University laboratories want to teach and test satellite steering on the ground.
We need a spacecraft attitude control simulator: a floor-standing rig whose upper body carries its own equipment and turns almost as freely as in orbit.

1. Motion: endless turning about the vertical, and at least 25° of tilt in every direction.
2. Freedom: after trimming, friction and imbalance together leave no more than 0.01 N m.
3. Everything that turns weighs at most 136 kg.
4. Steering by two independent means. One uses up nothing; the other expels a gas that is harmless indoors. From rest, each gives at least 1 N m about each body axis. The first can store 2 N m s about each axis. The second fires for two minutes in all on one fill from the laboratory's 200 bar cylinders.
5. No wire or hose to the turning body for an hour of use. It carries its computer, senses its attitude and rates, and finds the direction of a lamp that plays the sun.
6. Experiments change. The rig must accept a centre of mass anywhere in a 40 mm band of height, and be rebalanced with hand tools.
7. A run-away must end without damage. A stop button, or a lost link to the operator, cuts drives and gas within 0.5 s.
8. Room: indoors, 15 to 30 °C. The body swings inside a clear space 1.4 m across and 1.6 m high. The floor has three M12 anchors on a 352 mm circle. Dry, filtered air comes at 5.5 bar through a 10 mm hose. A hoist is at hand.
9. Two rigs a year, at no more than €45,000 each in parts and labour.
10. We are a small builder of laboratory equipment with a general machine and sheet-metal shop. Outside suppliers offer casting, moulding, printing, forging, extrusion, gear cutting, welding, grinding, plating, painting and circuit boards.

## Design

## What 0.01 N m and 136 kg decide

The turning body may weigh 136 × 9.81 = 1,334 N. An imbalance of 0.01 N m is then a centre of mass only 7.5 µm off the pivot. This rules out rolling bearings and calls for fine trimming.

| Choice | Taken | Alternative | Why it loses |
|---|---|---|---|
| Support | hemisphere on an air film | three nested rings on ball bearings | friction 0.0015 × 1,334 N × 15 mm = 0.03 N m, three times the limit |
| Body | two ring decks on a drum, round the ball | one table above the ball | 80 kg of equipment centred 150 mm above needs 40 kg of ballast 300 mm below |
| Steering without gas | four control moment gyros | reaction wheels | 1 N m on a wheel at 4,000 rpm takes 419 W, or 17 A at 24 V, for each axis |
| Battery | two sealed lead-acid blocks, 16.8 kg | lithium pack | lighter, but the mass limit holds without it and it costs more |

## A ball that always covers its seat

The ball has a radius of 100 mm and the cup 100.04 mm. The seat is a belt from 25° to 68° off the pole, with a projected area of π(92.8² − 42²) = 21,500 mm². The full load needs a mean film pressure of 0.62 bar, against 5.5 bar supplied. Twenty-four 0.2 mm jets feed the film. I expect it to be 20 to 30 µm thick and to bear about 900 N sideways; both are to be tested.

The sphere runs on 24 mm above its centre. At 30° of tilt it still reaches 74° off the cup's pole, so the seat stays covered, apart from a shallow 8 mm flat at the ball's pole that crosses its inner edge beyond about 23°. Both faces are hard-anodised and lapped, because they touch whenever the air is off.

## Bringing the centre of mass into the ball

The decks are 800 mm across, 10 mm thick and 300 mm apart. Gas bottles lie on the lower deck and batteries hang under the upper one, in opposite pairs. The gyros hang below and most of the plumbing lies on top.

A bulkhead carries the ball inside the 400 mm drum. Four rows of holes, 26 mm apart, set its height, and 2 mm shims divide the steps. A split ring between bulkhead and drum shoulder carries the weight, so the radial screws don't.

Three stainless weights of 2.5 kg on M12 rods do the fine trimming. One twelfth of a turn moves a weight 0.146 mm, or 2.5 × 9.81 × 0.000146 = 0.0036 N m.

## Four gyros

Each flywheel is 122 mm across with a heavy rim, and has 0.0042 kg m². At 4,000 rpm (419 rad/s) it stores 1.76 N m s. Rim stress is about 8,000 × 25.6² = 5 MPa, and three times that at the balance holes, against a yield of 190 MPa, so stainless steel is ample. Swung at 25°/s, a wheel gives 0.77 N m.

The gimbal axes lean outward, 54.7° above the deck. From centred gimbals, two gyros give 2 × 0.816 × 0.77 = 1.26 N m in roll or pitch, and four give 4 × 0.578 × 0.77 = 1.78 N m in yaw. Stored momentum reaches 2.9 and 4.1 N m s.

| Axis | Needs | Has |
|---|---|---|
| Wheel | 20 V at full speed (0.048 × 419) | 24 V; 0.25 N m rated, so full speed in 7 s; spent batteries give 21 V, and the top speed then is to be worked out |
| Gimbal | 1.76 × 0.35 = 0.6 N m while the body turns at 20°/s | 1.5 N m rated, 3 peak, through 33 × 60/20 = 99:1 |
| Gimbal bearings | 0.77 N m over 197 mm = 4 N, plus the gimbal's weight | two 6000 bearings |

The frame is an open C of milled blocks, screwed and dowelled. The wheel's leads hang in a loop, which ±100° of gimbal travel allows without slip rings.

## Eight jets

Nitrogen at 10 bar through a 2 mm throat gives about 4 N for 7 g/s. Four jets point up at 362 mm radius, and each gives 1.45 N m in roll or pitch. Four point sideways and fire in pairs. Their throats are 1.5 mm, and with 0.56 of the area a pair gives 1.6 N m of yaw. One side jet alone, 256 mm above the ball, would also roll the body with 0.6 N m.

Two 3.7 litre bottles, filled from a full 50 litre cylinder at 200 bar, reach about 174 bar. They then hold about 1.3 kg of usable gas, or some 185 s of one upward jet. A yaw pair with 2 mm throats would empty them in 90 s, short of the two minutes; with 1.5 mm it lasts 185 / (2 × 0.56) = 165 s. A slimmer neck tells the side nozzles from the others. In the 6 × 1 mm stainless tube, 200 bar gives 20 × (9 + 4)/(9 − 4) = 52 MPa. The fill ports join before the filter, so all gas for the jets passes it.

## Ending a run-away

The jets' worst case about one axis is one upward and two sideways jets together: 2.6 N m through 60° is 2.7 J. I design for 5 J. A coned acetal ring under the lower deck meets a sleeve round the column just past 30°, which leaves 5° beyond the working range. The sleeve floats on damping foam, which should take 5 J in about 10 mm at up to 750 N. The ball pushes back on the cup with the same force 0.2 m higher, so the pedestal sees a couple of 150 N m. The rig's weight alone holds 1,609 × 0.22 = 354 N m, and the floor anchors add to that.

## Making two a year

No piece justifies a pattern or mould.

| Pieces | Material | Process | Effect on the shape |
|---|---|---|---|
| Decks | 6061 plate | laser-cut, drilled, tapped | flat, with drilled or tapped fixings |
| Drum | 5052, 12 mm | rolled, welded, then bored | the bored seat makes it round |
| Ball, cup | 6061 | turned, ground, hard-anodised, lapped | ground with allowance for the coat |
| Gyro frames, housings, thruster bodies | 6061 | milled | plain blocks, few set-ups |
| Flywheels, shafts, weights, nozzles | stainless 303 | turned; shaft seats ground | round parts |
| Gears | stainless 303, bronze idler | turned, hobbed | bronze runs between the stainless gears |
| Pedestal | S235 | laser-cut, sawn, turned, welded | set screws take up the weld's pull |
| Stop ring, bottle saddles | acetal | turned or milled | thick, simple sections |
| Boxes | 5052, DC01 sheet | laser-cut, folded | square folds, no welds |
| Gas tubes | stainless 304 | cut, bent | straight ends for the nuts |

Motors, bearings, amplifiers, valves, fittings, bottles, computer cards, the radio stop and all sensors but the sun sensor are bought.

## Wires that stay on the body

Two 12 V, 26 Ah blocks in series feed fuses, a main switch and a contactor. Each heavy lead lies beside its return, to spare the magnetometer. Looms are tied down, because a sagging cable would spoil the balance. A router is the computer's only link to the ground. The valve board's latch drops with the stop button, or 0.1 s after the computer's heartbeat fails, and cuts valves, contactor and amplifier enable. That button rides on the body, and nothing stops a run-away in yaw, so a second one at the operator's desk drops the latch through a radio receiver of its own, past a computer that may itself be at fault. The receiver, 0.15 kg that the trim weights balance, hangs under the switch box on two of its screws, and its contact is to open within 0.3 s of a press or a lost signal. The body then still turns on its film, and a safe way to slow it is to be worked out and tested.

## Assembly and service

The pedestal comes first, then drum, bulkhead and ball, lower deck, gyros, bottles and computer. The upper deck arrives with batteries and switch box fitted, and the plumbing is built on it. Three eye bolts in the bulkhead lift the body on and off its cup. A floor stand, still to be worked out round the gyros, must carry the lower deck, and the drum when the two are parted, while shims or rows are changed, so that nobody works under a hung load. Its posts have to reach the deck between gyros and amplifiers, bear up to 127 kg and not tip. Each gyro unscrews as a unit, though one needs the sun sensor off first and another the computer. The batteries are changed with the upper deck lifted off and set on trestles, which have yet to be designed.

## Check against the brief

| Need | Verdict |
|---|---|
| Tilt 25°, endless yaw | met: 30°; 26° with the ball in its highest position |
| 0.01 N m | to be tested; trimming is fine enough, but a fill leaves from 9 mm above the ball's centre: 1.3 × 9.81 × 0.009 × sin 25° = 0.05 N m, a miss until the bottles' gas lies level with it and exactly opposite (it is 4 mm out along the bottles, or 0.025 N m) |
| 136 kg | met by calculation: 124 kg, plus 2 to 3 kg of gas and cables; to be weighed |
| 1 N m from rest, 2 N m s | met: gyros 1.26 N m and 2.9 N m s at least, jets 1.45 N m |
| Two minutes of gas | met by calculation: about 185 s of one upward jet, or 165 s of a yaw pair |
| Harmless gas | open: nitrogen isn't toxic, but a fill displaces 1.1 m³ of air; the buyer must tell us the room's volume and ventilation |
| One hour untethered | to be tested; computer and controls draw about 7 A, the drives vary |
| Computer and sensing | aboard: inertial unit, rate gyro, magnetometer and sun sensor; heading at large tilt and the lamp's direction aren't shown until calibrated |
| 40 mm band | missed until the lower deck has its stand: the rows span 78 mm; lower settings need longer stop spacers, not in the model yet. Shims alone shift the ball by 26 mm; a change of row means taking the lower deck off the drum |
| Run-away | in tilt, to be tested; in yaw, missed until something slows the body |
| Cut in 0.5 s | to be tested, radio delay included |
| Room | met: 1.17 m across, about 1.4 m high at full tilt; three 14 mm holes on 352 mm for the anchors, and a 10 mm hose fitting; the air film at 15 and 30 °C is to be tested |
| €45,000 | not costed, which must be done before release; lead-acid batteries, stock plate, repeated units and no tooling serve it |

Weak spots: gyro torque falls as the gimbals leave centre. After a stop the wheels coast, with 370 J each. The gear cases touch the column once the foam gives 11.5 mm, only 1.5 mm beyond the design strike; if the foam gives more in its test, the cases must be cut back. The steel column disturbs the magnetometer at large tilt, so its error there must be mapped and corrected.

## A hung deck

The model that follows has no stand for the lower deck. That holds up its release: without one, shims and rows are changed under a hung load, which can hurt someone.

design.py (build123d, millimetres) builds the pieces and their assembly, and ends with product, the parts list, where each made piece names the folder of its shop programs. Its other words: bodies: what moves as one, the first standing still; joins: how the copies of a body hold; joints: a tree, each at 0 in the pose drawn; couples: gears, screws, belts and cables; cables: drawn only; order: each copy with the way it comes from, and how far; show: about six seconds of the product at work; yearly: how many are made in a year; spec: the ratings, loads, sizes and flows of such a product; drives: what moves each axis. Part 1 of 5:

FILE: design.py
"""Three-axis air-bearing spacecraft attitude simulator with four control moment gyros and eight cold-gas thrusters."""

from collections import defaultdict, namedtuple
from contextlib import contextmanager
from math import acos, atan2, cos, degrees, hypot, pi, radians, sin, sqrt, tan

from build123d import *


# ---------------------------------------------------------------- pedestal and air bearing (heights above the floor)
BASE_D, BASE_T, BASE_BORE = 440, 12, 60
ANCHOR_D, ANCHOR_CIRCLE = 14, 352  # for M12 anchors
COLUMN_D, COLUMN_WALL = 140, 6
GUSSET_W, GUSSET_H, GUSSET_NOSE, GUSSET_AZ = 125, 240, 8, 3
HOSE_D, HOSE_HOLE, HOSE_Z, HOSE_AZ = 10, 16, 45, 63
CENTRE_Z, SPHERE_R, FILM = 920, 100, 0.04  # the seat's radius is this much larger; at 5.5 bar 136 kg float on 0.02 to 0.03, and the film bears 900 N sideways
CUP_D, CUP_H, CUP_FLOOR, CUP_RIM_R, CUP_BORE, VENT_D = 200, 76, 12, 2, 84, 20  # the seat is a belt from 25 to 68 degrees off its pole
JETS, JET_ANGLE, JET_BORE, JET_D, JET_L = 24, 54, 0.2, 3, 4  # square to the seat, at this angle from its pole
JET_PLAY, JET_WAY = 0.03, (2.5, 9)  # each jet is bonded on a shoulder and lapped flush with the seat: with no pocket behind it the film damps itself and can't hammer
HARD_COAT, LAP = 0.08, 0.01  # sphere and seat are ground true 0.03 short of metal; half of the coat grows outward, and 0.07 of it stays after lapping
FEED_R, FEED_D, INLET_R, INLET_AZ, CROSS_DRILL_Z, CUP_CIRCLE = 87, 5, 48, 30, 5, 100
PLENUM_T, PLENUM_SPIGOT_D, PLENUM_SPIGOT_L, PLENUM_W, PLENUM_DEPTH = 12, 120, 18, 8, 3
SEAL_BORES, SEAL_CORD, SEAL_GROOVE_W, SEAL_GROOVE_DEPTH = (155, 188), 2, 2.8, 1.5  # ISO 3601 face grooves
HEAD_H, HEAD_SCREW_DROP, HEAD_PLAY = 40, 10, 0.2  # the play outlasts the weld's pull, and three set screws take it up
CUP_Z = CENTRE_Z - SPHERE_R - CUP_FLOOR
PLENUM_Z = CUP_Z - PLENUM_T
HEAD_Z = PLENUM_Z - HEAD_H
COLUMN_L = HEAD_Z - BASE_T
# The stop ring strikes a sleeve that floats on damping polyurethane foam, 0.1 MPa at 25%, so that half of the foam works from the first millimetre.
# It takes a run-away of 5 J (three thrusters from stop to stop give 2.7) in 10 mm and about 750 N; the gyros clear the column until it has given 11.5 mm.
BUMPER_D, BUMPER_RING_H, BUMPER_RINGS, BUMPER_DROP = 190, 20, 2, 218  # its lower face lies this far under the sphere's centre
STOP_SLEEVE_D, STOP_LIP_BORE, STOP_LIP_T = 200, 168, 4
LEVEL_SIZE, LEVEL_AT, LEVEL_AZ = (203, 38, 18), (-139, 17), 68

# ---------------------------------------------------------------- spool (heights above the lower deck, azimuths from the sun sensor)
ROLL, PITCH, TILT = 7.5, -8.5, 30
DECK_D, DECK_T, DECK_GAP = 800, 10, 300
TOP = DECK_GAP + DECK_T
DRUM_D, DRUM_WALL, DRUM_SCREWS, SEAM_AZ = 400, 12, 12, 105
DRUM_BORE = DRUM_D - 2 * DRUM_WALL
DRUM_SEAT, DRUM_CIRCLE, UPPER_BORE = 380, 390, 372  # the seat is bored from below, past the last row
ROW_Z, ROW_PITCH, ROWS = 68, 26, 4  # holes that set the bulkhead's height
ROW, SEAT_RING_D, SEAT_RING_T, SEAT_RING_GAP = 2, DRUM_SEAT - 0.5, 3, 1  # the row in use, counted from 0; for each row above it a split ring lies between the bulkhead and the seat's shoulder
SHIM_T, SHIMS = 2, 2  # up to 13 shims bridge one row, and the upright weight bridges one shim; the rotor's screws are chosen to suit
BULKHEAD_T, RIM_SCREW_Z = 19, 7
BULKHEAD_Z = ROW_Z + ROW * ROW_PITCH - RIM_SCREW_Z
SEAT_DEPTH = BULKHEAD_Z + BULKHEAD_T + (ROWS - 1 - ROW) * ROW_PITCH
ROTOR_FACE = 24  # the sphere runs on this far over its centre, and covers the whole seat at any tilt
PIVOT = BULKHEAD_Z - SHIMS * SHIM_T - ROTOR_FACE  # sphere centre, at the centre of mass
WINDOW_D, WINDOW_R, WINDOW_AZ = 60, 140, (105, 135, 165)  # they offset the weight of the computer and the switch gear
EYE_R, EYE_AZ, EYE_STUD = 125, 85, 13  # a sling on three DIN 580 eye bolts lifts the spool on and off its cup
ROTOR_SPIGOT_D, ROTOR_SPIGOT_L, ROTOR_CIRCLE, ROTOR_AZ = 120, ROW_PITCH + 4, 156, 15
POLE_FLAT = 8  # it sinks the pole, where no tool cuts, under the finished sphere
LOWER_BORE, STOP_D, STOP_T, STOP_LAND, STOP_CIRCLE, STOP_AZ = 350, 430, 15, 1.5, 408, 15
STOP_SPACER = 20, 20  # a higher pivot brings the stop earlier, and a lower one takes longer spacers
LIMITER_D, LIMITER_KNURL, LIMITER_FLANGE, LIMITER_SPOT = 10, 0.04, (14, 1), 16  # steel sleeves pressed into the ring let its screws clamp metal to metal
STOP_Z = -DECK_T - STOP_SPACER[1] - STOP_T
STOP_MOUTH = round(2 * (STOP_SLEEVE_D / 2 + 0.2 + (PIVOT - STOP_Z) * sin(radians(TILT))) / cos(radians(TILT)), 1)  # the ring's cone lies flat on the sleeve just past full tilt
SENSOR_LOOM = 17, 11  # its section, where it hangs free beside the computer
SPARE_AT = 344, -131  # beside each gyro a screw stops a spare hole in the lower deck
HUG, PAIR_R, HANGER_AT = DRUM_D / 2 + 4.2, 230, (280, 62)  # where looms lie on the drum, on the upper deck and under the lower one
WAY_D, WAY_R = 26, {0: 305, 90: 330, 180: 330, 270: 330}  # cable ways down to the gyros

# ---------------------------------------------------------------- gyro frame (x along the arms, z along the gimbal axis, from the wheel's centre)
GYRO_AZ, GYRO_R, GYRO_Z, SKEW = (0, 90, 180, 270), 433, -174, 54.7
GIMBAL_RANGE = 100
STOP_PIN_D, STOP_PIN_IN, STOP_PIN_R, STOP_PIN_ANGLE = 6, 10, 26, 117  # the pins meet just past the range
FRAME_W, BACK_X, BACK_T, BACK_BOTTOM = 76, -84, 16, -121
ARM_Z, ARM_T, ARM_TIP = 87, 19, 22
CASE_H, CASE_TIP, LID_T = 37, 44, 9
LID_POCKET, LID_BEVEL, LID_BEVEL_ANGLE = (18, 6), 13.5, 22  # room for hub and screw heads; the bevel clears the column while the stop gives
CASE_Z = -ARM_Z - CASE_H
CHEEK_T, CHEEK_IN, CHEEK_OUT = 10, 270, 396
CHEEK_TOP_SCREWS, CHEEK_BACK_SCREWS = (285, 365), (50, -45)
MODULE, GEAR_TEETH, IDLER_TEETH, PINION_TEETH, BACKLASH, GEAR_W, GEAR_Z = 1, 60, 26, 20, 0.06, 8, -123
IDLER_X = -MODULE * (GEAR_TEETH + IDLER_TEETH) / 2
IDLER_PIN, IDLER_PIN_HEAD, IDLER_PIN_THREAD, IDLER_PIN_IN = (6, 16), (10, 4.5), (5, 9.5), 6  # ISO 7379 shoulder screw
MOTOR_X = IDLER_X - MODULE * (IDLER_TEETH + PINION_TEETH) / 2
MOTOR_D, MOTOR_L, MOTOR_PILOT, MOTOR_CIRCLE, MOTOR_SHAFT = 28, 50, 12, 22, 6
SEAT_Z, POCKET_Z, POCKET_R, POCKET_W = -110, -114, 33, 31
GIMBAL_BEARING = 10, 26, 8  # 6000-2Z
SHOULDER_BORE, END_FLOAT = 20, 0.3  # the lower bearing locates the gimbal, and the upper one floats
KEY_W, KEY_L, KEY_SEAT, KEY_Z = 3, 10, 1.8, 41.5  # DIN 6885 A 3 x 3 x 10
TRUNNION_FLANGE, TRUNNION_T, TRUNNION_PILOT, TRUNNION_NECK, TRUNNION_CIRCLE = 40, 5, 12, 14, 28
POT_FLANGE, POT_PITCH, POT_SHAFT, POT_SCREW_Z = 30, 23, 4, 99.5
AMP_AT, AMP_SIZE, AMP_PITCH, AMP_HEADER, AMP_HEADER_Z = (285, 162.5), (80, 95, 48), 107, (6, 62, 8), -22
AMP_SOCKETS, AMP_SOCKET = {"gimbal encoder": -27, "wheel encoder": -9, "potentiometer": 9, "command": 27}, (12, 5, 6)  # on the side that faces the gyro
PLUG_L, LEAD_PLUG_X, ENCODER_PLUG_X = 12, -92, -110

# ---------------------------------------------------------------- wheel (z along the spin axis, the motor toward +z)
HOUSING_AF, HOUSING_T, HOUSING_FLOOR = 150, 40, 5
CAVITY_D, FLOOR_BORE, PILOT_L = 126, 51, 1.5
COVER_D, COVER_T, COVER_CIRCLE, COVER_SCREWS, COVER_BORE = 146, 5, 136, 12, 32
MOTOR_CAP_D, MOTOR_CAP_STEP, MOTOR_CAP_NECK, MOTOR_CAP_CIRCLE, CAP_END = 66, 44, 48, 57, 58
END_CAP_D, END_CAP_FLANGE, END_CAP_T, END_CAP_CIRCLE = 38, 56, 5, 47
WHEEL_D, WHEEL_RIM_BORE, WHEEL_W, WHEEL_WEB, WHEEL_HUB, WHEEL_BORE = 122, 84, 30, 8, 24, 14  # 0.0042 kg m2
WHEEL_Z, WHEEL_HUB_Z = -16, -27.5  # here the wheel brings the gimbal's centre of mass onto the gimbal axis
BALANCE_HOLES, BALANCE_SCREWS, BALANCE_DEPTH = 8, 2, 6.5  # M4 in each face of the rim
CAP_TRIM_R = 15  # M4 holes in the end of the bearing cap, or the lead cover's screws, take washers if a gimbal's motor is off its listed mass
LEAD_COVER_T, LEAD_COVER_CIRCLE, LEAD_COVER_AZ = 2, 36, 114  # it closes two slots in the motor cap, and squeezes a rubber sleeve on each cable
Lead = namedtuple("Lead", "d x sleeve start length")  # the cable, its slot's place, and its sleeve's size, start and length along y
PHASE_LEAD, ENCODER_LEAD, LEAD_SQUEEZE = Lead(5, -16.5, 8, 3, 18), Lead(3.5, 0, 6, 11, 16), 0.12
PHASE_WAY = -7, -3  # between these centres the phases' slot goes down to the stator
STATOR_D, STATOR_BORE, STATOR_Z, STATOR_L, MAGNET_BORE = 48, 27, 19.5, 20, 12
WHEEL_BEARING, WHEEL_BEARING_Z = (8, 22, 7), (-52, 43)  # 608-2Z
ENCODER_D, ENCODER_T, ENCODER_Z, ENCODER_WAY, MAGNET_SEAT = 18, 3, 53, 16, (6.1, 1)
SPRING_GAP = 1.6  # a wave spring 2.8 high presses with 60 N
SHAFT_THREAD, SHAFT_RELIEF = (12, 1, 16), (10.4, 1.6)  # M12 x 1 and its length, for the locking nut that clamps the flywheel
WHEEL_RPM = 4000

# ---------------------------------------------------------------- trim weights
TRIM_AZ, TRIM_R, TRIM_W, TRIM_H, TRIM_FOOT, TRIM_FOOT_T, TRIM_ROD_Z = -47, 298, 55, 90, 87, 6, 62
THUMB_X, THUMB_Y, STRIP_W, STRIP_T = 36, 20, 14, 3
WEIGHT_D, WEIGHT_L, ROD_IN, ROD_PITCH = 95, 45, 16, 1.75
TRIMS = {"radial": (180, 52.5, 16), "tangential": (160, 37.5, 6), "upright": (180, 24, 6)}  # rod length, gap to the block, least gap

# ---------------------------------------------------------------- bottles and batteries
BAY_AZ = 45, 225
BOTTLE_D, BOTTLE_R, BOTTLE_Z, BOTTLE_BARREL, BOTTLE_NECK_Z, BOTTLE_NECK_D, BOTTLE_VALVE = 140, 300, 94, 205, 288, 44, 32
BOTTLE_ENDS = {45: (-74, 1), 225: (122, -1)}  # where the round end's centre lies along the tangent, and the way the neck points
SADDLE_AT, SADDLE_W, SADDLE_H, SADDLE_T, SADDLE_PITCH = (-35, 92), 160, 88, 16, 90
LEDGE_W, LEDGE_LIFT, LEDGE_R, BAND_W, BAND_T = 60, 3, 5, 14, 0.8
BATTERY_SIZE, BATTERY_R, BATTERY_LID = (175, 166, 125), 295, 22
BUFFER, SLEEVE = (10, 5), (10, 20)  # rubber that places the batteries and takes up their tolerance
BATTERY_STOPS = BATTERY_SIZE[0] + BUFFER[0] - 4, 124
STRAP_R, STRAP_PITCH, STRAP_W, STRAP_T, STUD_L, STUD_OUT = (237, 342), 175, 20, 5, 170, 20
FUSE_AT, FUSE_SIZE, FUSE_PITCH = (-50, -280), (50, 22, 18), 62  # beside the plus pole
POLE, BOOT_D, BOOT_L, SPOUT = (9, 10), 15, 15, (8, 18)  # a battery's post, and the boot over its lug and bolt
POLE_FUSE, MAIN_LEAD_D = (17, 22, 14), 4.5  # on the plus pole that starts the series link

# ---------------------------------------------------------------- computer (x outward, y along the tangent)
CPU_AZ, CPU_IN, CPU_OUT, CPU_W, CPU_H, CPU_T, HOOD_LAP = 120, 219, 364, 296, 256, 1.5, 30
CPU_END = CPU_W / 2 - CPU_T
HOOD_SCREW_X, HOOD_SCREW_Z = 347, (105, 235)
CARDS, CARD_Z, CARD_PITCH, CARD_SIZE, SLOT_DEPTH = 6, 128, 20.32, (106.7, 175), 8  # PCI short cards at the PCI pitch
BRACKET, BRACKET_TAB, BRACKET_SCREW, BRACKET_TONGUE = (120, 18.4, 0.86), 11.4, 5.1, (7.3, 10.2)  # PCI full-height bracket
LEDGE_X, SLOT_X, SLOT_W = 337.6, (238, 327), 12  # PCI: the ledge under the brackets' tabs, and the windows for their sockets
RECESS_X, RECESS_Z, RECESS_DEPTH = (232, 333), (119.5, 239.5), 14
CARD_FRAME_Z, FRAME_POST_X, FRAME_POST_Z = (104, 253), (240, 320), (111, 246)
BACKPLANE_Y, BACKPLANE_Z, BOARD_LIFT, BOARD_T = (-34, 111), (112, 244), 8, 1.6
SUPPLY_X, SUPPLY_Y, INLET_AT, INLET_HOLE = (245, 340), 90, (234, 48), 16
FAN_X, FAN_Z, FAN_W, FAN_T, FAN_PITCH, FAN_HOLE = 288, 48, 80, 25, 71.5, 76  # 80 mm fan
FAN_PLATE, FAN_POSTS, FAN_POST_L = (100, 88), (86, 76), 30
GUARD_D, GUARD_H, GUARD_T, GUARD_RIBS = 86, 6, 2, (11, 20, 29)  # the fan stands inside the wall; air enters through 22 mm between this guard and the plate
LAMP_Y, LAMP_Z, BUTTON_Z, DOOR_Z, DOOR_SIZE, DOOR_PITCH = -84, (178, 199, 220), 155, 65, (29, 100), 88
KNOB_Y, KNOB_D, KNOB_H = 6, 10, 6  # on the door

# ---------------------------------------------------------------- sun sensor, switch box and other equipment
SUN_X, SUN_DEPTH, SUN_W, SUN_H, SHEET_T = 368, 42, 230, 128, 1.5
SUN_EAR, SUN_SCREW_X, SUN_SCREW_Z, SUN_FOOT_SCREW = 13, 339, (16, 50), (360, 122)
DOME_D, DOME_H, DOME_RIM, DOME_Z, DOME_CIRCLE = 100, 28, 4, 61, 76
CELL_R, CELL_D, CELL_CAN, CELL_L, CELL_CANT = 23, 8.2, 8.1, 6, 25
JACK_X, JACK_Z, JACK_D = (338, 355), (98, 115), 8
SUN_BOARD, SUN_BOARD_PITCH, SUN_BOARD_Y = (50, 70), (42, 62), -60
SUN_SOCKETS = {"supply": (18, -21), "signals": (18, -6), "cells": (18, 13), "jacks": (-2, 27)}
BOX_X, BOX_DEPTH, BOX_W, BOX_H = -378, 90, 210, 46
SPACER_L = BOX_H - SHEET_T
BOX_POSTS = [(x, y) for x in (-362, -298) for y in (-95, 95)]
RECEIVER_X, RECEIVER_SIZE, RECEIVER_PITCH = -362, (50, 120, 35), 190  # of the desk's stop button: under the box, on its two outer screws, where radio comes in between the decks
KEY_Y, FUSE_Y, STOP_Y, ROCKER_Y, SWITCH_Z, ROCKER_HOLE = 61, 21, -5, (-34, -63), 22, (22, 28)
DRIVER_BOARD, DRIVER_BOARD_PITCH, DRIVER_BOARD_AT = (48, 150), (40, 142), (-318, -8)
DRIVER_SOCKETS = {"supply": (-6, 44), "coil": (12, 44), "command": (0, -14), "desk stop": (8, 8), "transducer": (0, -62), 0: (11, -45), 90: (11, -33), 180: (-11, -33), 270: (-11, -45)}
BOX_WAYS, GROMMET_HOLE = (-45, KEY_Y), 22
RELAY_AT, RELAY_SIZE, RELAY_PITCH = (-252, 98), (30, 32, 30), 42  # under the upper deck, with its blades in free air
BRANCH_AT, BRANCH_SIZE, BRANCH_PITCH = (-254, 12), (44, 52, 12), 64  # the amplifiers' fuses
BLADE, RECEPTACLE, SWITCH_BODY, SWITCH_BLADES = (1.2, 9.5, 11), (6, 12.5, 26), 22, 8  # DIN 46244 blades and their crimped receptacles for 6 mm2
CHARGE_X, CHARGE_Z, PANEL_PLAY = -330, 31, 0.4
STRIP_AT, STRIP_PITCH = (-260, 0), 122
COMPASS_SIZE, COMPASS_PITCH = (56, 80, 35), 92  # on two spacers over the rotor: on the axis, the steel column's field is upright and leaves the heading alone
RATE_GYRO_AT, RATE_GYRO_SIZE, RATE_GYRO_PITCH = (56, -270), (80, 90, 48), 102
IMU_AZ, IMU_R, IMU_SIZE, IMU_PITCH = 45, 126, (95, 104, 76), 107  # on the bulkhead
ROUTER_AZ, ROUTER_R, ROUTER_SIZE, ANTENNA_Y = -46, 319, (118, 198, 34), 90

# ---------------------------------------------------------------- gas system: 6 x 1 tube in compression fittings
TUBE_D, TUBE_WALL, BEND_R, BEND_RADII = 6, 1, 15, {"Port tube": 12, "Branch tube": 12, "Short feed": 12}  # 20 mm or more stay straight at each fitting, so that its nut comes off
SOCKET = 12  # from a fitting's centre to the tube's end
Series = namedtuple("Series", "af grip")  # the nut across its flats, and how far the tube goes in
LIGHT, HEAVY = Series(12, 12), Series(14, 15)  # DIN 2353 LL, for 100 bar, behind the regulator; twin-ferrule fittings, for 400 bar, before it
PAIR, HEAVY_PAIR = 52, 64  # two fittings on one nipple
VESSEL_SOCKET, VESSEL_EAR = 32, 34
GAS_Z, LINE_Z, LOW_GAS_Z, RING_R = TOP + 18, TOP + 30, 14, 217  # the filtered line crosses over the fill tube
CROSS_AT, FILL_TEE_Y, FILTER_AT, FILTER_PORTS, FILTER_EARS = (-259, -155), 5, (-299, 97), (-96, 35), (-15, 165)
FILL_KNEE_Y, FILL_R, PORT_CROSS_R, PORT_PITCH = 50, 268, 319, 45
PANEL_AZ, LINE_R, PANEL_R, PANEL_W, PANEL_H, PANEL_T, PANEL_FOOT, PANEL_SCREW = 147, 280, 380, 112, 32, 2, 28, (361, 20.5)
RESTRICTOR, VENT_OUTLET = (0.4, 5, 4), 2  # in the vent valve's inlet: 3 N at 200 bar, and that leaves by two opposed holes
VALVE_T, VALVE_SOCKET, VALVE_EAR, REGULATOR_T, REGULATOR_EARS = -72, 32, 24, -190, (45, 225)
GAUGE_D, GAUGE_T, GAUGE_STEM, BEZEL_T = 66, 28, 14, 6
THRUSTER_R, MOUNT_H, MOUNT_FOOT, COIL_BORE, FLUTE_R, LEAD_Z = 362, 62, 6, 22, 8.5, 10
SINGLE_MOUNT, SINGLE_FLUTE, SINGLE_SCREW = (62, 62), (15, 15), (24, 24)
CLUSTER_MOUNT, CLUSTER_FLUTE, CLUSTER_SCREW, SIDE_Z = (68, 56), (21, 13), (28, 21), 31
THRUSTER_AF, THRUSTER_H, PORT_Z, THRUSTER_SCREW = 42, 32, 17, 12
PORT_STUD, VALVE_STUD, VALVE_NOSE_D, STUD_HEX = 8, 10, 7, (14, 6)  # M10 x 1 studs to DIN 3852; the cartridge valve's thread and sealing land
ELBOW_L = MOUNT_H + PORT_Z - SIDE_Z - THRUSTER_AF / 2
NOZZLE_AF, NOZZLE_H, NOZZLE_THREAD = 12, 7, 8
INLET_D, THROAT_D, THROAT_Z, EXIT_D = 4, 2, 4.6, 3  # 4 N and 7 g/s at 10 bar, expanded to the room's pressure
SIDE_THROAT_D, SIDE_EXIT_D = 1.5, 2.25  # 2.2 N and 4 g/s: the side jets fire in pairs, and so outlast two minutes
NOZZLE_NECK, SIDE_NECK = 10, 8  # they tell the two nozzles apart
FEED_Z = TOP + MOUNT_H + PORT_Z
BRANCH_Y = CLUSTER_MOUNT[1] / 2 + PORT_Z
CLUSTER_CROSS_R = THRUSTER_R - THRUSTER_AF / 2 - PAIR
DROP_R = THRUSTER_R - THRUSTER_AF / 2 - ELBOW_L

# ---------------------------------------------------------------- standard threads and fasteners
PITCHES = {2.5: 0.45, 3: 0.5, 4: 0.7, 5: 0.8, 6: 1, 8: 1.25, 12: 1.75}
CLEARANCE = {3: 3.4, 4: 4.5, 5: 5.5, 6: 6.6, 8: 9}
CAP_HEADS = {3: (5.5, 2.5), 4: (7, 3), 5: (8.5, 4), 6: (10, 5), 8: (13, 6)}  # ISO 4762: head, key
BUTTON_HEADS = {3: (5.7, 1.65, 2), 4: (7.6, 2.2, 2.5), 5: (9.5, 2.75, 3), 6: (10.5, 3.3, 4)}  # ISO 7380: head, height, key
SUNK_HEADS = {3: (6.72, 2), 4: (8.96, 2.5), 5: (11.2, 3)}  # ISO 10642: head, key
SET_KEYS = {3: 1.5, 4: 2, 6: 3, 8: 4}  # ISO 4026
NUTS = {8: (13, 4), 12: (18, 6), 16: (24, 8)}  # ISO 4035: across flats, height
LOCKING_NUTS = {4: (7, 3.2, 5), 6: (10, 5.2, 7), 12: (18, 10.8, 14.4)}  # ISO 10511: across flats, hexagon, height
CLINCH = {3: (4.2, 6.3, 1.5)}  # shank, body, height
POST_D = CLINCH[3][0]
TIGHT, SLIP = -0.02, 0.02  # on a reamed or bored size
GRIP = 0.02  # a side, of a socket's contacts
PILOT_PLAY, WIDE_PLAY = 0.03, 0.05  # a side, off a spigot of up to 60, and off a larger one

X, Y, Z = Vector(1, 0, 0), Vector(0, 1, 0), Vector(0, 0, 1)
FOOT = (Align.CENTER, Align.CENTER, Align.MIN)
HUNG = (Align.CENTER, Align.CENTER, Align.MAX)


# ================================================================ features
Bore = namedtuple("Bore", "at along d depth tap tap_depth pitch sink ream", defaults=(0, 0, 0, 0, 0))
Arc = namedtuple("Arc", "r z radius")
POINT = tan(radians(31))  # a 118 degree drill's point, for each mm of radius


def polar(r, azimuth, z=0, t=0):
    """The point r out and t along the tangent at that azimuth."""
    a = radians(azimuth)
    return Vector(r * cos(a) - t * sin(a), r * sin(a) + t * cos(a), z)


def circle(d, count, z=0, start=0):
    return [polar(d / 2, start + 360 * k / count, z) for k in range(count)]


def corners(size, z=0, at=(0, 0)):
    return [Vector(at[0] + i * size[0] / 2, at[1] + j * size[1] / 2, z) for i in (-1, 1) for j in (-1, 1)]


def facing(at, z, x=None):
    """A place whose z axis points that way."""
    return Location(Plane(origin=at, x_dir=x, z_dir=z))


def point(place, *p):
    return (place * Pos(Vector(*p))).position


def way(place, *v):
    return point(place, *v) - place.position


def drilled(at, along, d, depth):
    return Bore(Vector(at), Vector(along), d, depth)


def clear(at, along, m, depth, sunk=False):
    return Bore(Vector(at), Vector(along), CLEARANCE[m], depth, sink=SUNK_HEADS[m][0] if sunk else 0)


def tapped(at, along, m, depth, pitch=0, through=False, drill=0):
    pitch = pitch or PITCHES[m]
    depth += 2 * pitch * through
    return Bore(Vector(at), Vector(along), round(m - pitch, 1), drill or round(depth + 1.5 * pitch + 0.2, 1), m, depth, pitch)


def reamed(at, along, d, depth):
    return Bore(Vector(at), Vector(along), round(d - 0.2, 1), depth + 0.5, sink=round(d + 0.6, 1), ream=round(d, 2))


def holes(*groups):
    """Cuts drilled, tapped, reamed and countersunk holes in the part that is being built."""
    tools = []
    for h in (h for group in groups for h in group):
        mouth, full = (h.tap or h.ream or h.d) / 2, h.tap_depth or h.depth - 0.5 * bool(h.ream)
        rim = [(h.sink / 2, -0.6), (h.sink / 2, 0), (mouth, h.sink / 2 - mouth)] if h.sink else [(mouth, -0.6)]
        step = [(mouth, full), (h.d / 2, full)] if full < h.depth else []
        shape = [(0, -0.6), *rim, *step, (h.d / 2, h.depth), (0, h.depth + POINT * h.d / 2)]
        tools.append(facing(h.at, h.along) * Solid.revolve(Face(Wire.make_polygon([(r, 0, z) for r, z in shape])), 360, Axis.Z))
    add(tools, mode=Mode.SUBTRACT)


def chamfered(points):
    """A turned outline (r, z); a third number is the chamfer of that corner."""
    out = []
    for before, p, after in zip(points[-1:] + points[:-1], points, points[1:] + points[:1]):
        if isinstance(p, Arc) or len(p) == 2:
            out.append(p)
            continue
        for q in (before, after):
            share = p[2] / hypot(q[0] - p[0], q[1] - p[1])
            out.append((p[0] + (q[0] - p[0]) * share, p[1] + (q[1] - p[1]) * share))
    return out


def profile(points):
    """The half section of a turned piece."""
    points = chamfered(points)
    with BuildSketch(Plane.XZ) as sketch:
        with BuildLine():
            for a, b in zip(points, points[1:] + points[:1]):
                RadiusArc(a[:2], b[:2], b.radius) if isinstance(b, Arc) else Line(a[:2], b[:2])
        make_face()
    return sketch.sketch


def block(x, y, z, mode=Mode.ADD):
    """A box between those limits."""
    with Locations((sum(x) / 2, sum(y) / 2, sum(z) / 2)):
        Box(x[1] - x[0], y[1] - y[0], z[1] - z[0], mode=mode)


def boss(at, along, d, length, mode=Mode.ADD):
    with Locations(facing(at, along)):
        Cylinder(d / 2, length, align=FOOT, mode=mode)


def hexagon(at, along, af, length, mode=Mode.ADD):
    with BuildSketch(Plane(origin=at, z_dir=along)) as sketch:
        RegularPolygon(af / 2, 6, major_radius=False)
    extrude(sketch.sketch, length, mode=mode)


def seat(at, along, d, depth):
    """A bored seat with a lead-in."""
    boss(at, along, d, depth, Mode.SUBTRACT)
    with Locations(facing(at, along)):
        Cone(d / 2 + 0.5, d / 2, 0.5, align=FOOT, mode=Mode.SUBTRACT)


def flange(a, b, outward, up, length, t):
    """A square bend of radius t along the edge a to b of a sheet's outer face, and its leg."""
    a, b = Vector(a), Vector(b)
    plane = Plane(origin=a, x_dir=outward, z_dir=outward.cross(up))
    with BuildSketch(plane) as sketch:
        with BuildLine():
            RadiusArc((0, 0), (2 * t, 2 * t), -2 * t)
            Polyline((2 * t, 2 * t), (2 * t, length), (t, length), (t, 2 * t))
            RadiusArc((t, 2 * t), (0, t), t)
            Line((0, t), (0, 0))
        make_face()
    extrude(sketch.sketch, (b - a).length, dir=(b - a).normalized())


def teeth(count):
    """Involute teeth, 20 degrees, one of them on +x."""
    pitch_r, angle = MODULE * count / 2, radians(20)
    base, root, tip = pitch_r * cos(angle), pitch_r - 1.25 * MODULE, pitch_r + MODULE
    involute = lambda r: tan(acos(base / r)) - acos(base / r)
    half = lambda r: degrees((pi * MODULE / 2 - BACKLASH) / (2 * pitch_r) + involute(pitch_r) - involute(max(r, base)))
    with BuildSketch() as sketch:
        with BuildLine():
            for k in range(count):
                on = lambda r, side, k=k: polar(r, 360 * k / count + side * half(r))
                low = max(root, base)
                for side in (-1, 1):
                    ThreePointArc(on(low, side), on((low + tip) / 2, side), on(tip, side))
                    if low > root:
                        Line(on(root, side), on(low, side))
                Line(on(tip, -1), on(tip, 1))
                Line(on(root, 1), on(root, -1, k + 1))
        make_face()
    return sketch.sketch


def tube(name):
    """A bent tube through the corners of its route, starting at its own origin."""
    points = [p - ROUTES[name][0] for p in ROUTES[name]]
    with BuildPart() as part:
        with BuildLine() as path:
            FilletPolyline(*points, radius=BEND_RADII.get(name, BEND_R)) if len(points) > 2 else Line(*points)
        with BuildSketch(Plane(origin=points[0], z_dir=points[1])):
            Circle(TUBE_D / 2)
            Circle(TUBE_D / 2 - TUBE_WALL, mode=Mode.SUBTRACT)
        sweep(path=path.wire())
    return part.part


def tube_ports(series, ways, at=(0, 0, 0), socket=SOCKET):
    """6 mm compression ports round a centre: neck, nut, socket and passage."""
    at = Vector(at)
    for w in ways:
        boss(at, w, series.af - 2, socket + series.grip)
        hexagon(at + w * (socket + 1), w, series.af, series.grip - 2)
    for w in ways:
        boss(at + w * socket, w, TUBE_D, series.grip, Mode.SUBTRACT)
        boss(at - w * 2.5, w, TUBE_D - 2 * TUBE_WALL, socket + 2.5, Mode.SUBTRACT)
    with Locations(at):
        Box(6, 6, 6, mode=Mode.SUBTRACT)


def ears(points, m, t, up=Z):
    """Fixing lugs of a bought unit, reaching out from its middle."""
    for p in points:
        with BuildSketch(Plane.XY.offset(p.Z)) as sketch:
            SlotCenterPoint((p.X * 0.75, p.Y * 0.75), (p.X, p.Y), 2.6 * m)
        extrude(sketch.sketch, t, dir=up)
        boss(p, up, CLEARANCE[m], t, Mode.SUBTRACT)


# ================================================================ pedestal and air bearing
def make_base_disc():
    with BuildPart() as part:
        with BuildSketch():
            Circle(BASE_D / 2)
            Circle(BASE_BORE / 2, mode=Mode.SUBTRACT)
            with PolarLocations(ANCHOR_CIRCLE / 2, 3, GUSSET_AZ + 60):
                Circle(ANCHOR_D / 2, mode=Mode.SUBTRACT)
        extrude(amount=BASE_T)
    return part.part


COLUMN_HOLES = [drilled((COLUMN_D / 2, 0, HOSE_Z - BASE_T), -X, HOSE_HOLE, COLUMN_WALL + 2)]


def make_column():
    with BuildPart() as part:
        with BuildSketch():
            Circle(COLUMN_D / 2)
            Circle(COLUMN_D / 2 - COLUMN_WALL, mode=Mode.SUBTRACT)
        extrude(amount=COLUMN_L)
        holes(COLUMN_HOLES)
    return part.part


def make_gusset():
    n = GUSSET_NOSE  # also clears the column's weld
    with BuildPart() as part:
        with BuildSketch():
            Polygon((n, 0), (GUSSET_W, 0), (GUSSET_W, n), (n, GUSSET_H), (0, GUSSET_H), (0, n), align=None)
        extrude(amount=BASE_T)
    return part.part


COLUMN_HEAD = [(PLENUM_SPIGOT_D / 2, -8, 0.5), (COLUMN_D / 2 - COLUMN_WALL - 0.3, -8, 1), (COLUMN_D / 2 - COLUMN_WALL - 0.3, 0), (COLUMN_D / 2, 0),
               (COLUMN_D / 2, HEAD_H, 1), (PLENUM_SPIGOT_D / 2, HEAD_H, 1)]
COLUMN_HEAD_HOLES = [tapped(polar(COLUMN_D / 2, a, HEAD_H - HEAD_SCREW_DROP), -polar(1, a), 8, (COLUMN_D - PLENUM_SPIGOT_D) / 2, through=True) for a in (0, 120, 240)]


def make_column_head():
    with BuildPart() as part:
        revolve(profile(COLUMN_HEAD), Axis.Z)
        holes(COLUMN_HEAD_HOLES)
    return part.part


def make_stop_buffer():
    with BuildPart() as part:
        with BuildSketch():
            Circle(BUMPER_D / 2)
            Circle(COLUMN_D / 2 + 0.1, mode=Mode.SUBTRACT)
        extrude(amount=BUMPER_RING_H)
    return part.part


BUMPER_H = BUMPER_RINGS * BUMPER_RING_H
STOP_SLEEVE = [(BUMPER_D / 2, 0, 1), (STOP_SLEEVE_D / 2, 0, 1), (STOP_SLEEVE_D / 2, BUMPER_H + STOP_LIP_T, 1), (STOP_LIP_BORE / 2, BUMPER_H + STOP_LIP_T, 0.5),
               (STOP_LIP_BORE / 2, BUMPER_H), (BUMPER_D / 2, BUMPER_H)]


def make_stop_sleeve():
    with BuildPart() as part:
        revolve(profile(STOP_SLEEVE), Axis.Z)
    return part.part


PLENUM = [(VENT_D / 2, -PLENUM_SPIGOT_L, 0.5), (PLENUM_SPIGOT_D / 2 - HEAD_PLAY, -PLENUM_SPIGOT_L, 1), (PLENUM_SPIGOT_D / 2 - HEAD_PLAY, 0), (CUP_D / 2, 0, 0.5),
          (CUP_D / 2, PLENUM_T, 0.5), (VENT_D / 2, PLENUM_T, 0.5)]
PLENUM_GROOVES = [(FEED_R, PLENUM_W, PLENUM_DEPTH), *(((d + SEAL_CORD) / 2, SEAL_GROOVE_W, SEAL_GROOVE_DEPTH) for d in SEAL_BORES)]
PLENUM_SCREWS = [clear(p, Z, 5, PLENUM_SPIGOT_L + PLENUM_T) for p in circle(CUP_CIRCLE, 6, -PLENUM_SPIGOT_L)]
PLENUM_INLET = [tapped(polar(INLET_R, INLET_AZ, -PLENUM_SPIGOT_L), Z, 10, PORT_STUD + 2, pitch=1, drill=PLENUM_SPIGOT_L + CROSS_DRILL_Z + 2)]
PLENUM_PASSAGE = [tapped(polar(CUP_D / 2, INLET_AZ, CROSS_DRILL_Z), -polar(1, INLET_AZ), 6, 7.5, drill=CUP_D / 2 - INLET_R - 2),
                  drilled(polar(FEED_R, INLET_AZ, PLENUM_T - PLENUM_DEPTH), -Z, FEED_D, PLENUM_T - PLENUM_DEPTH - CROSS_DRILL_Z - 1)]  # from the inlet to the channel; a sealed set screw plugs its mouth


def make_plenum_plate():
    with BuildPart() as part:
        revolve(profile(PLENUM), Axis.Z)
        for r, width, depth in PLENUM_GROOVES:
            with BuildSketch(Plane.XY.offset(PLENUM_T)):
                Circle(r + width / 2)
                Circle(r - width / 2, mode=Mode.SUBTRACT)
            extrude(amount=-depth, mode=Mode.SUBTRACT)
        holes(PLENUM_SCREWS, PLENUM_INLET, PLENUM_PASSAGE)
    return part.part


SEAT_R, SEAT_CENTRE = SPHERE_R + FILM, CUP_FLOOR + SPHERE_R
seat_height = lambda r, radius=SEAT_R: SEAT_CENTRE - sqrt(radius ** 2 - r ** 2)
rim_crest = lambda radius: sqrt((radius + CUP_RIM_R) ** 2 - (SEAT_CENTRE - CUP_H + CUP_RIM_R) ** 2)
rim_radius = lambda radius: rim_crest(radius) * radius / (radius + CUP_RIM_R)  # where the seat runs into the rounded rim
cup_outline = lambda radius: [(CUP_BORE / 2, 0, 0.5), (CUP_D / 2, 0, 0.5), (CUP_D / 2, CUP_H, 4), (rim_crest(radius), CUP_H), Arc(rim_radius(radius), seat_height(rim_radius(radius), radius), -CUP_RIM_R),
                              Arc(CUP_BORE / 2, seat_height(CUP_BORE / 2, radius), radius)]
JET_WAYS = circle(2 * sin(radians(JET_ANGLE)), JETS, -cos(radians(JET_ANGLE)), 180 / JETS)
CUP_SCREWS = [tapped(p, Z, 5, 11.5) for p in circle(CUP_CIRCLE, 6)]
CUP_JETS = [Bore(Z * SEAT_CENTRE + w * SEAT_R, w, *JET_WAY, tap_depth=JET_L, ream=JET_D + JET_PLAY) for w in JET_WAYS]  # reamed as deep as a jet is long; a lead-in would be a pocket, so the jets have it
CUP_FEEDS = [drilled(p, Z, FEED_D, round(CUP_JETS[0].at.Z + JET_WAYS[0].Z * JET_WAY[1])) for p in circle(2 * FEED_R, JETS, start=180 / JETS)]


def make_bearing_cup():
    with BuildPart() as part:
        revolve(profile(cup_outline(SEAT_R)), Axis.Z)
        holes(CUP_SCREWS, CUP_FEEDS, CUP_JETS)
    return part.part


ROTOR_TOP, POLE_Z = ROTOR_FACE + ROTOR_SPIGOT_L, -sqrt(SPHERE_R ** 2 - (POLE_FLAT / 2) ** 2)
rotor_outline = lambda r: [(0, POLE_Z), (sqrt(r ** 2 - POLE_Z ** 2), POLE_Z), Arc(r, 0, -r), Arc(sqrt(r ** 2 - ROTOR_FACE ** 2), ROTOR_FACE, -r), (ROTOR_SPIGOT_D / 2 - WIDE_PLAY, ROTOR_FACE),
                           (ROTOR_SPIGOT_D / 2 - WIDE_PLAY, ROTOR_TOP, 1), (0, ROTOR_TOP)]
ROTOR_SCREWS = [tapped(p, -Z, 8, 24) for p in circle(ROTOR_CIRCLE, 6, ROTOR_FACE, ROTOR_AZ)]
COMPASS_PADS = [tapped((0, side * COMPASS_PITCH / 2, ROTOR_TOP), -Z, 4, 10) for side in (-1, 1)]


def make_bearing_rotor():
    with BuildPart() as part:
        revolve(profile(rotor_outline(SPHERE_R)), Axis.Z)
        holes(ROTOR_SCREWS, COMPASS_PADS)
    return part.part


def make_balance_shim():
    with BuildPart() as part:
        with BuildSketch():
            Circle(SPHERE_R - 5)
            Circle(ROTOR_SPIGOT_D / 2 + 0.5, mode=Mode.SUBTRACT)
            with Locations([(h.at.X, h.at.Y) for h in ROTOR_SCREWS]):
                Circle(CLEARANCE[8] / 2, mode=Mode.SUBTRACT)
        extrude(amount=SHIM_T)
    return part.part


# ================================================================ spool
DRUM_AZ = [360 * k / DRUM_SCREWS for k in range(DRUM_SCREWS)]
BULKHEAD_D = DRUM_SEAT - 2 * WIDE_PLAY
BULKHEAD_WINDOWS = [polar(WINDOW_R, a) for a in WINDOW_AZ]
BULKHEAD_SCREWS = [clear(p, -Z, 8, BULKHEAD_T) for p in circle(ROTOR_CIRCLE, 6, BULKHEAD_T, ROTOR_AZ)]
BULKHEAD_PADS = [tapped(polar(IMU_R + side * IMU_PITCH / 2, IMU_AZ, BULKHEAD_T), -Z, 4, 10.5) for side in (-1, 1)]
BULKHEAD_EYES = [tapped(p, -Z, 8, BULKHEAD_T, through=True) for p in circle(2 * EYE_R, 3, BULKHEAD_T, EYE_AZ)]
BULKHEAD_RIM = [tapped(polar(BULKHEAD_D / 2, a, RIM_SCREW_Z), -polar(1, a), 6, 17) for a in DRUM_AZ]


def make_bulkhead():
    with BuildPart() as part:
        with BuildSketch():
            Circle(BULKHEAD_D / 2)
            with Locations(BULKHEAD_WINDOWS):
                Circle(WINDOW_D / 2, mode=Mode.SUBTRACT)
        extrude(amount=BULKHEAD_T)
        seat((0, 0, 0), Z, ROTOR_SPIGOT_D, BULKHEAD_T)
        holes(BULKHEAD_SCREWS, BULKHEAD_PADS, BULKHEAD_EYES, BULKHEAD_RIM)
    return part.part


DRUM_ROWS = [[clear(polar(DRUM_D / 2, a, ROW_Z + k * ROW_PITCH), -polar(1, a), 6, DRUM_WALL + 1) for a in DRUM_AZ] for k in range(ROWS)]
DRUM_ENDS = [tapped(p, along, 5, 12) for z, along in ((0, Z), (DECK_GAP, -Z)) for p in circle(DRUM_CIRCLE, DRUM_SCREWS, z)]


def make_drum():
    with BuildPart() as part:
        with BuildSketch():
            Circle(DRUM_D / 2)
            Circle(DRUM_BORE / 2, mode=Mode.SUBTRACT)
        extrude(amount=DECK_GAP)
        seat((0, 0, 0), Z, DRUM_SEAT, SEAT_DEPTH)
        holes(*DRUM_ROWS, DRUM_ENDS)
    return part.part


def make_seat_ring():
    r = SEAT_RING_D / 2
    with BuildPart() as part:
        revolve(profile([(r - SEAT_RING_T, 0), (r, 0), (r, ROW_PITCH), (r - SEAT_RING_T, ROW_PITCH)]), Axis.Z, 360 - SEAT_RING_GAP)
    return part.part


# Where equipment stands on the decks.
CHEEK_Y = (FRAME_W - CHEEK_T) / 2
TRIM_PLACE = Rot(0, 0, TRIM_AZ) * Pos(TRIM_R, 0, 0)
REGULATOR_AT = polar(LINE_R, PANEL_AZ, t=REGULATOR_T)
STUDS = [polar(r, a, t=side * STRAP_PITCH / 2) for a in BAY_AZ for r in STRAP_R for side in (-1, 1)]
pair = lambda at, pitch, along: [Vector(*at) + along * (side * pitch / 2) for side in (-1, 1)]
LOWER_TAPS = {
    "stop ring": (5, circle(STOP_CIRCLE, 6, start=STOP_AZ)),
    "amplifiers": (5, [polar(AMP_AT[0], a, t=AMP_AT[1] + side * AMP_PITCH / 2) for a in GYRO_AZ for side in (-1, 1)]),
    "trim block": (5, [point(TRIM_PLACE, p) for p in corners((2 * THUMB_X, 2 * THUMB_Y))]),
    "computer": (4, [polar(x, CPU_AZ, t=side * SUPPLY_Y) for x in SUPPLY_X for side in (-1, 1)]),
    "sun sensor": (4, pair((SUN_FOOT_SCREW[0], 0), 2 * SUN_FOOT_SCREW[1], Y)),
    "terminal strip": (4, pair(STRIP_AT, STRIP_PITCH, Y)),
    "spare": (5, [polar(SPARE_AT[0], a, t=SPARE_AT[1]) for a in GYRO_AZ]),
}
UPPER_TAPS = {
    "single mounts": (4, [point(Rot(0, 0, a), p) for a in (90, 270) for p in corners([2 * v for v in SINGLE_SCREW], at=(THRUSTER_R, 0))]),
    "cluster mounts": (4, [point(Rot(0, 0, a), p) for a in (0, 180) for p in corners([2 * v for v in CLUSTER_SCREW], at=(THRUSTER_R, 0))]),
    "filter": (4, [Vector(*FILTER_AT) + polar(VESSEL_EAR, a) for a in FILTER_EARS]),
    "regulator": (4, [REGULATOR_AT + polar(VESSEL_EAR, PANEL_AZ + a) for a in REGULATOR_EARS]),
    "hand valve": (4, [polar(LINE_R + side * VALVE_EAR, PANEL_AZ, t=VALVE_T) for side in (-1, 1)]),
    "battery fuse": (4, pair(FUSE_AT, FUSE_PITCH, X)),
    "contactor": (4, pair(RELAY_AT, RELAY_PITCH, X)),
    "branch fuses": (4, pair(BRANCH_AT, BRANCH_PITCH, Y)),
    "port bracket": (4, [polar(PANEL_SCREW[0], PANEL_AZ, t=side * PANEL_SCREW[1]) for side in (-1, 1)]),
    "switch box": (4, [Vector(*p) for p in BOX_POSTS]),
    "rate gyro": (4, pair(RATE_GYRO_AT, RATE_GYRO_PITCH, Y)),
    "batteries": (4, [point(Rot(0, 0, a), p) for a in BAY_AZ for p in corners(BATTERY_STOPS, at=(BATTERY_R, 0))]),
}
deck_taps = lambda taps: [tapped(p + Z * DECK_T, -Z, m, DECK_T, through=True) for m, points in taps.values() for p in points]
LOWER_TO_DRUM = [clear(p, Z, 5, DECK_T, sunk=True) for p in circle(DRUM_CIRCLE, DRUM_SCREWS)]
LOWER_TO_SADDLES = [clear(polar(BOTTLE_R + side * SADDLE_PITCH / 2, a, t=t), Z, 5, DECK_T, sunk=True) for a in BAY_AZ for t in SADDLE_AT for side in (-1, 1)]
LOWER_TO_CHEEKS = [clear(polar(r, a, DECK_T, side * CHEEK_Y), -Z, 5, DECK_T, sunk=True) for a in GYRO_AZ for r in CHEEK_TOP_SCREWS for side in (-1, 1)]
LOWER_DECK_HOLES = LOWER_TO_DRUM + LOWER_TO_SADDLES + LOWER_TO_CHEEKS + deck_taps(LOWER_TAPS)
UPPER_TO_DRUM = [clear(p, -Z, 5, DECK_T, sunk=True) for p in circle(DRUM_CIRCLE, DRUM_SCREWS, DECK_T)]
UPPER_DECK_HOLES = UPPER_TO_DRUM + [clear(p + Z * DECK_T, -Z, 6, DECK_T) for p in STUDS] + deck_taps(UPPER_TAPS)
UPPER_WAYS = [Vector(-305, -62), polar(262, -16)]  # valve, transducer and router leads go down here


def make_lower_deck():
    with BuildPart() as part:
        with BuildSketch():
            Circle(DECK_D / 2)
            Circle(LOWER_BORE / 2, mode=Mode.SUBTRACT)
            with Locations([polar(r, a) for a, r in WAY_R.items()]):
                Circle(WAY_D / 2, mode=Mode.SUBTRACT)
        extrude(amount=DECK_T)
        holes(LOWER_DECK_HOLES)
    return part.part


def make_upper_deck():
    with BuildPart() as part:
        with BuildSketch():
            Circle(DECK_D / 2)
            Circle(UPPER_BORE / 2, mode=Mode.SUBTRACT)
            with Locations(UPPER_WAYS):
                Circle(WAY_D / 2, mode=Mode.SUBTRACT)
        extrude(amount=DECK_T)
        holes(UPPER_DECK_HOLES)
    return part.part


STOP_CONE = STOP_T - STOP_LAND
STOP_BORE = STOP_MOUTH - 2 * STOP_CONE * tan(radians(TILT))
STOP_POSTS = circle(STOP_CIRCLE, 6, 0, STOP_AZ)
STOP_RING_HOLES = [drilled(p + Z * LIMITER_FLANGE[1], Z, LIMITER_D, STOP_T)._replace(sink=LIMITER_D + 1) for p in STOP_POSTS]


def make_stop_ring():
    with BuildPart() as part:
        revolve(profile([(STOP_MOUTH / 2, 0), (STOP_D / 2, 0), (STOP_D / 2, STOP_T), (STOP_BORE / 2, STOP_T), (STOP_BORE / 2, STOP_CONE)]), Axis.Z)
        holes(STOP_RING_HOLES)
        with Locations(STOP_POSTS):
            Cylinder(LIMITER_SPOT / 2, LIMITER_FLANGE[1], align=FOOT, mode=Mode.SUBTRACT)
    return part.part


# ================================================================ gyro frame
GYRO_PLACE = Pos(GYRO_R, 0, GYRO_Z) * Rot(0, 90 - SKEW, 0)
BACK_REAR = BACK_X - BACK_T
on_back = lambda z: Vector(point(GYRO_PLACE, BACK_REAR, 0, z).X, point(GYRO_PLACE, BACK_REAR, 0, z).Z)  # in the cheek's plane
BACK_RISE = (on_back(1) - on_back(0)).normalized()
BACK_NORMAL = Z.cross(BACK_RISE)
CHEEK_HOLES = [*(tapped((r, -DECK_T, CHEEK_T / 2), -Y, 5, 12) for r in CHEEK_TOP_SCREWS), *(tapped(on_back(z) + Z * CHEEK_T / 2, BACK_NORMAL, 5, 11) for z in CHEEK_BACK_SCREWS)]


def make_gyro_cheek():
    low = on_back(BACK_BOTTOM)
    heel = Vector(CHEEK_IN, low.Y + (low.X - CHEEK_IN) / tan(radians(TILT)))  # cut back to clear the column at full tilt
    toe = low + BACK_RISE * ((CHEEK_OUT - low.X) / BACK_RISE.X)
    with BuildPart() as part:
        with BuildSketch():
            Polygon((CHEEK_IN, -DECK_T), heel, low, toe, (CHEEK_OUT, -DECK_T), align=None)
        extrude(amount=CHEEK_T)
        holes(CHEEK_HOLES)
    return part.part


ARM_MID, GIMBAL_SEAT = ARM_Z + ARM_T / 2, GIMBAL_BEARING[1] + TIGHT

ARM_SCREWS, ARM_DOWELS = [(y, ARM_MID) for y in (-12, 12)], [(y, ARM_MID) for y in (-28, 28)]
CASE_SCREWS, CASE_DOWELS = [(y, -100) for y in (-22, 22)], [(y, -116) for y in (-24, 24)]
BACK_SCREWS = [clear((BACK_REAR, y, z), X, 5, BACK_T) for y, z in ARM_SCREWS + CASE_SCREWS]
BACK_DOWELS = [reamed((BACK_X, y, z), -X, 4 + SLIP, BACK_T + 1) for y, z in ARM_DOWELS + CASE_DOWELS]
BACK_TO_CHEEKS = [clear((BACK_X, side * CHEEK_Y, z), -X, 5, BACK_T) for side in (-1, 1) for z in CHEEK_BACK_SCREWS]
to_back = lambda screws, dowels: [*(tapped((BACK_X, y, z), X, 5, 11) for y, z in screws), *(reamed((BACK_X, y, z), X, 4 + TIGHT, 8) for y, z in dowels)]


def make_back_plate():
    with BuildPart() as part:
        block((BACK_REAR, BACK_X), (-FRAME_W / 2, FRAME_W / 2), (BACK_BOTTOM, ARM_Z + ARM_T))
        holes(BACK_SCREWS, BACK_DOWELS, BACK_TO_CHEEKS)
    return part.part


ARM_POT_SCREWS = [tapped(p, -Z, 3, 5.5) for p in corners((POT_PITCH, POT_PITCH), ARM_Z + ARM_T)]
ARM_END_HOLES = [*to_back(ARM_SCREWS, ARM_DOWELS), drilled((ARM_TIP, 0, POT_SCREW_Z), -X, 4, ARM_TIP - SHOULDER_BORE / 2 + 1)]  # the last lets a key through


def make_gyro_arm():
    with BuildPart() as part:
        block((BACK_X, ARM_TIP), (-FRAME_W / 2, FRAME_W / 2), (ARM_Z, ARM_Z + ARM_T))
        seat((0, 0, ARM_Z), Z, GIMBAL_SEAT, GIMBAL_BEARING[2])
        seat((0, 0, ARM_Z + ARM_T), -Z, SHOULDER_BORE, ARM_T)
        holes(ARM_POT_SCREWS, ARM_END_HOLES)
    return part.part


LID_SCREWS = [(x, side * y) for x, y in ((36, 30), (-56, 30)) for side in (-1, 1)]
PINION_HUB = 6.5
PINION_SCREW_Z, IDLER_HEAD_Z = GEAR_Z - PINION_HUB / 2, POCKET_Z + IDLER_PIN_IN - IDLER_PIN[1]
CASE_SEATS = (0, GIMBAL_SEAT, SHOULDER_BORE), (MOTOR_X, MOTOR_D + 0.5, MOTOR_PILOT)  # x, seat, way through
CASE_STOPS = [reamed(polar(STOP_PIN_R, side * STOP_PIN_ANGLE, -ARM_Z), -Z, STOP_PIN_D + TIGHT, STOP_PIN_IN) for side in (-1, 1)]
CASE_MOTOR_SCREWS = [clear(p + X * MOTOR_X, Z, 3, SEAT_Z - POCKET_Z, sunk=True) for p in circle(MOTOR_CIRCLE, 3, POCKET_Z)]
CASE_UNDERSIDE = [tapped((IDLER_X, 0, POCKET_Z), Z, IDLER_PIN_THREAD[0], IDLER_PIN_IN + IDLER_PIN_THREAD[1] + 1.5)._replace(sink=IDLER_PIN[0] + 0.6), *(tapped((x, y, CASE_Z), Z, 3, 8) for x, y in LID_SCREWS)]
CASE_END_HOLES = to_back(CASE_SCREWS, CASE_DOWELS)


def gear_room():
    with BuildSketch(Plane.XY.offset(CASE_Z)) as sketch:
        Circle(POCKET_R)
        SlotCenterPoint((MOTOR_X / 2, 0), (MOTOR_X, 0), POCKET_W)
    return sketch.sketch


def make_gear_case():
    with BuildPart() as part:
        block((BACK_X, CASE_TIP), (-FRAME_W / 2, FRAME_W / 2), (CASE_Z, -ARM_Z))
        extrude(gear_room(), POCKET_Z - CASE_Z, mode=Mode.SUBTRACT)
        for x, d, through in CASE_SEATS:
            seat((x, 0, -ARM_Z), -Z, d, -ARM_Z - SEAT_Z)
            boss((x, 0, SEAT_Z), -Z, through, SEAT_Z - POCKET_Z, Mode.SUBTRACT)
        boss((IDLER_X, 0, POCKET_Z), Z, IDLER_PIN[0], IDLER_PIN_IN, Mode.SUBTRACT)
        holes(CASE_STOPS, CASE_MOTOR_SCREWS, CASE_UNDERSIDE, CASE_END_HOLES)
    return part.part


LID_HOLES = [clear((x, y, 0), Z, 3, LID_T, sunk=True) for x, y in LID_SCREWS]
LID_POCKETS = [(x, 0, LID_T) for x in (0, IDLER_X, MOTOR_X)]


def make_gear_case_lid():
    with BuildPart() as part:
        block((BACK_X, CASE_TIP), (-FRAME_W / 2, FRAME_W / 2), (0, LID_T))
        with BuildSketch(Plane.XZ):
            Polygon((BACK_X, 0), (BACK_X + LID_BEVEL, 0), (BACK_X, LID_BEVEL * tan(radians(LID_BEVEL_ANGLE))), align=None)
        extrude(amount=FRAME_W, both=True, mode=Mode.SUBTRACT)
        for p in LID_POCKETS:
            boss(p, -Z, *LID_POCKET, Mode.SUBTRACT)
        holes(LID_HOLES)
    return part.part


tip_r = lambda count: MODULE * (count + 2) / 2
GEAR_HUB = SEAT_Z - GEAR_Z
GEAR_BORE, IDLER_BORE = GIMBAL_BEARING[0], IDLER_PIN[0] + 0.02  # on the bearing's journal and on the shoulder screw
GEAR = [(GEAR_BORE / 2, 0, 0.3), (tip_r(GEAR_TEETH), 0), (tip_r(GEAR_TEETH), GEAR_W), (9, GEAR_W), (9, GEAR_HUB, 1.5), (GEAR_BORE / 2, GEAR_HUB, 0.3)]
KEYWAY_TO = GIMBAL_BEARING[0] / 2 + 1.4
IDLER = [(IDLER_BORE / 2, IDLER_HEAD_Z - GEAR_Z + 0.1, 0.3), (6, IDLER_HEAD_Z - GEAR_Z + 0.1), (6, 0), (tip_r(IDLER_TEETH), 0), (tip_r(IDLER_TEETH), GEAR_W), (6, GEAR_W),
         (6, POCKET_Z - GEAR_Z - 0.2), (IDLER_BORE / 2, POCKET_Z - GEAR_Z - 0.2, 0.3)]
PINION = [(MOTOR_SHAFT / 2, -PINION_HUB, 0.3), (8, -PINION_HUB, 0.5), (8, 0), (tip_r(PINION_TEETH), 0), (tip_r(PINION_TEETH), GEAR_W), (MOTOR_SHAFT / 2, GEAR_W, 0.3)]
PINION_HOLES = [tapped((-8, 0, PINION_SCREW_Z - GEAR_Z), X, 3, 5, through=True)]


def cut_teeth(count):
    with BuildSketch() as gaps:
        Circle(tip_r(count) + 1)
        add(teeth(count), mode=Mode.SUBTRACT)
    extrude(gaps.sketch, GEAR_W, mode=Mode.SUBTRACT)


def make_gimbal_gear():
    with BuildPart() as part:
        revolve(profile(GEAR), Axis.Z)
        cut_teeth(GEAR_TEETH)
        block((0, KEYWAY_TO), (-KEY_W / 2, KEY_W / 2), (0, GEAR_HUB), Mode.SUBTRACT)
    return part.part


def make_idler():
    with BuildPart() as part:
        revolve(profile(IDLER), Axis.Z)
        cut_teeth(IDLER_TEETH)
    return part.part


def make_pinion():
    with BuildPart() as part:
        revolve(profile(PINION), Axis.Z)
        cut_teeth(PINION_TEETH)
        holes(PINION_HOLES)
    return part.part


# ================================================================ gimbal and wheel
FLAT = HOUSING_AF / 2


def trunnion(neck_end, end):
    pilot, journal = TRUNNION_PILOT / 2 - 0.02, GIMBAL_BEARING[0] / 2 - 0.01
    return [(0, -3), (pilot, -3, 0.5), (pilot, 0), (TRUNNION_FLANGE / 2, 0, 0.3), (TRUNNION_FLANGE / 2, TRUNNION_T, 0.3), (TRUNNION_NECK / 2, TRUNNION_T),
            (TRUNNION_NECK / 2, neck_end), (journal, neck_end), (journal, end, 0.5), (0, end)]


UPPER_END, LOWER_END = ARM_Z + ARM_T - 2 - FLAT, -GEAR_Z - 0.2 - FLAT
UPPER_TRUNNION, LOWER_TRUNNION = trunnion(ARM_Z - END_FLOAT - FLAT, UPPER_END), trunnion(-SEAT_Z - GIMBAL_BEARING[2] - FLAT, LOWER_END)
TRUNNION_SCREWS = [clear(p, -Z, 4, TRUNNION_T, sunk=True) for p in circle(TRUNNION_CIRCLE, 4, TRUNNION_T, 45)]
UPPER_TRUNNION_HOLES = [reamed((0, 0, UPPER_END), -Z, POT_SHAFT, 10), tapped((GIMBAL_BEARING[0] / 2, 0, POT_SCREW_Z - FLAT), -X, 3, 4, drill=5)]
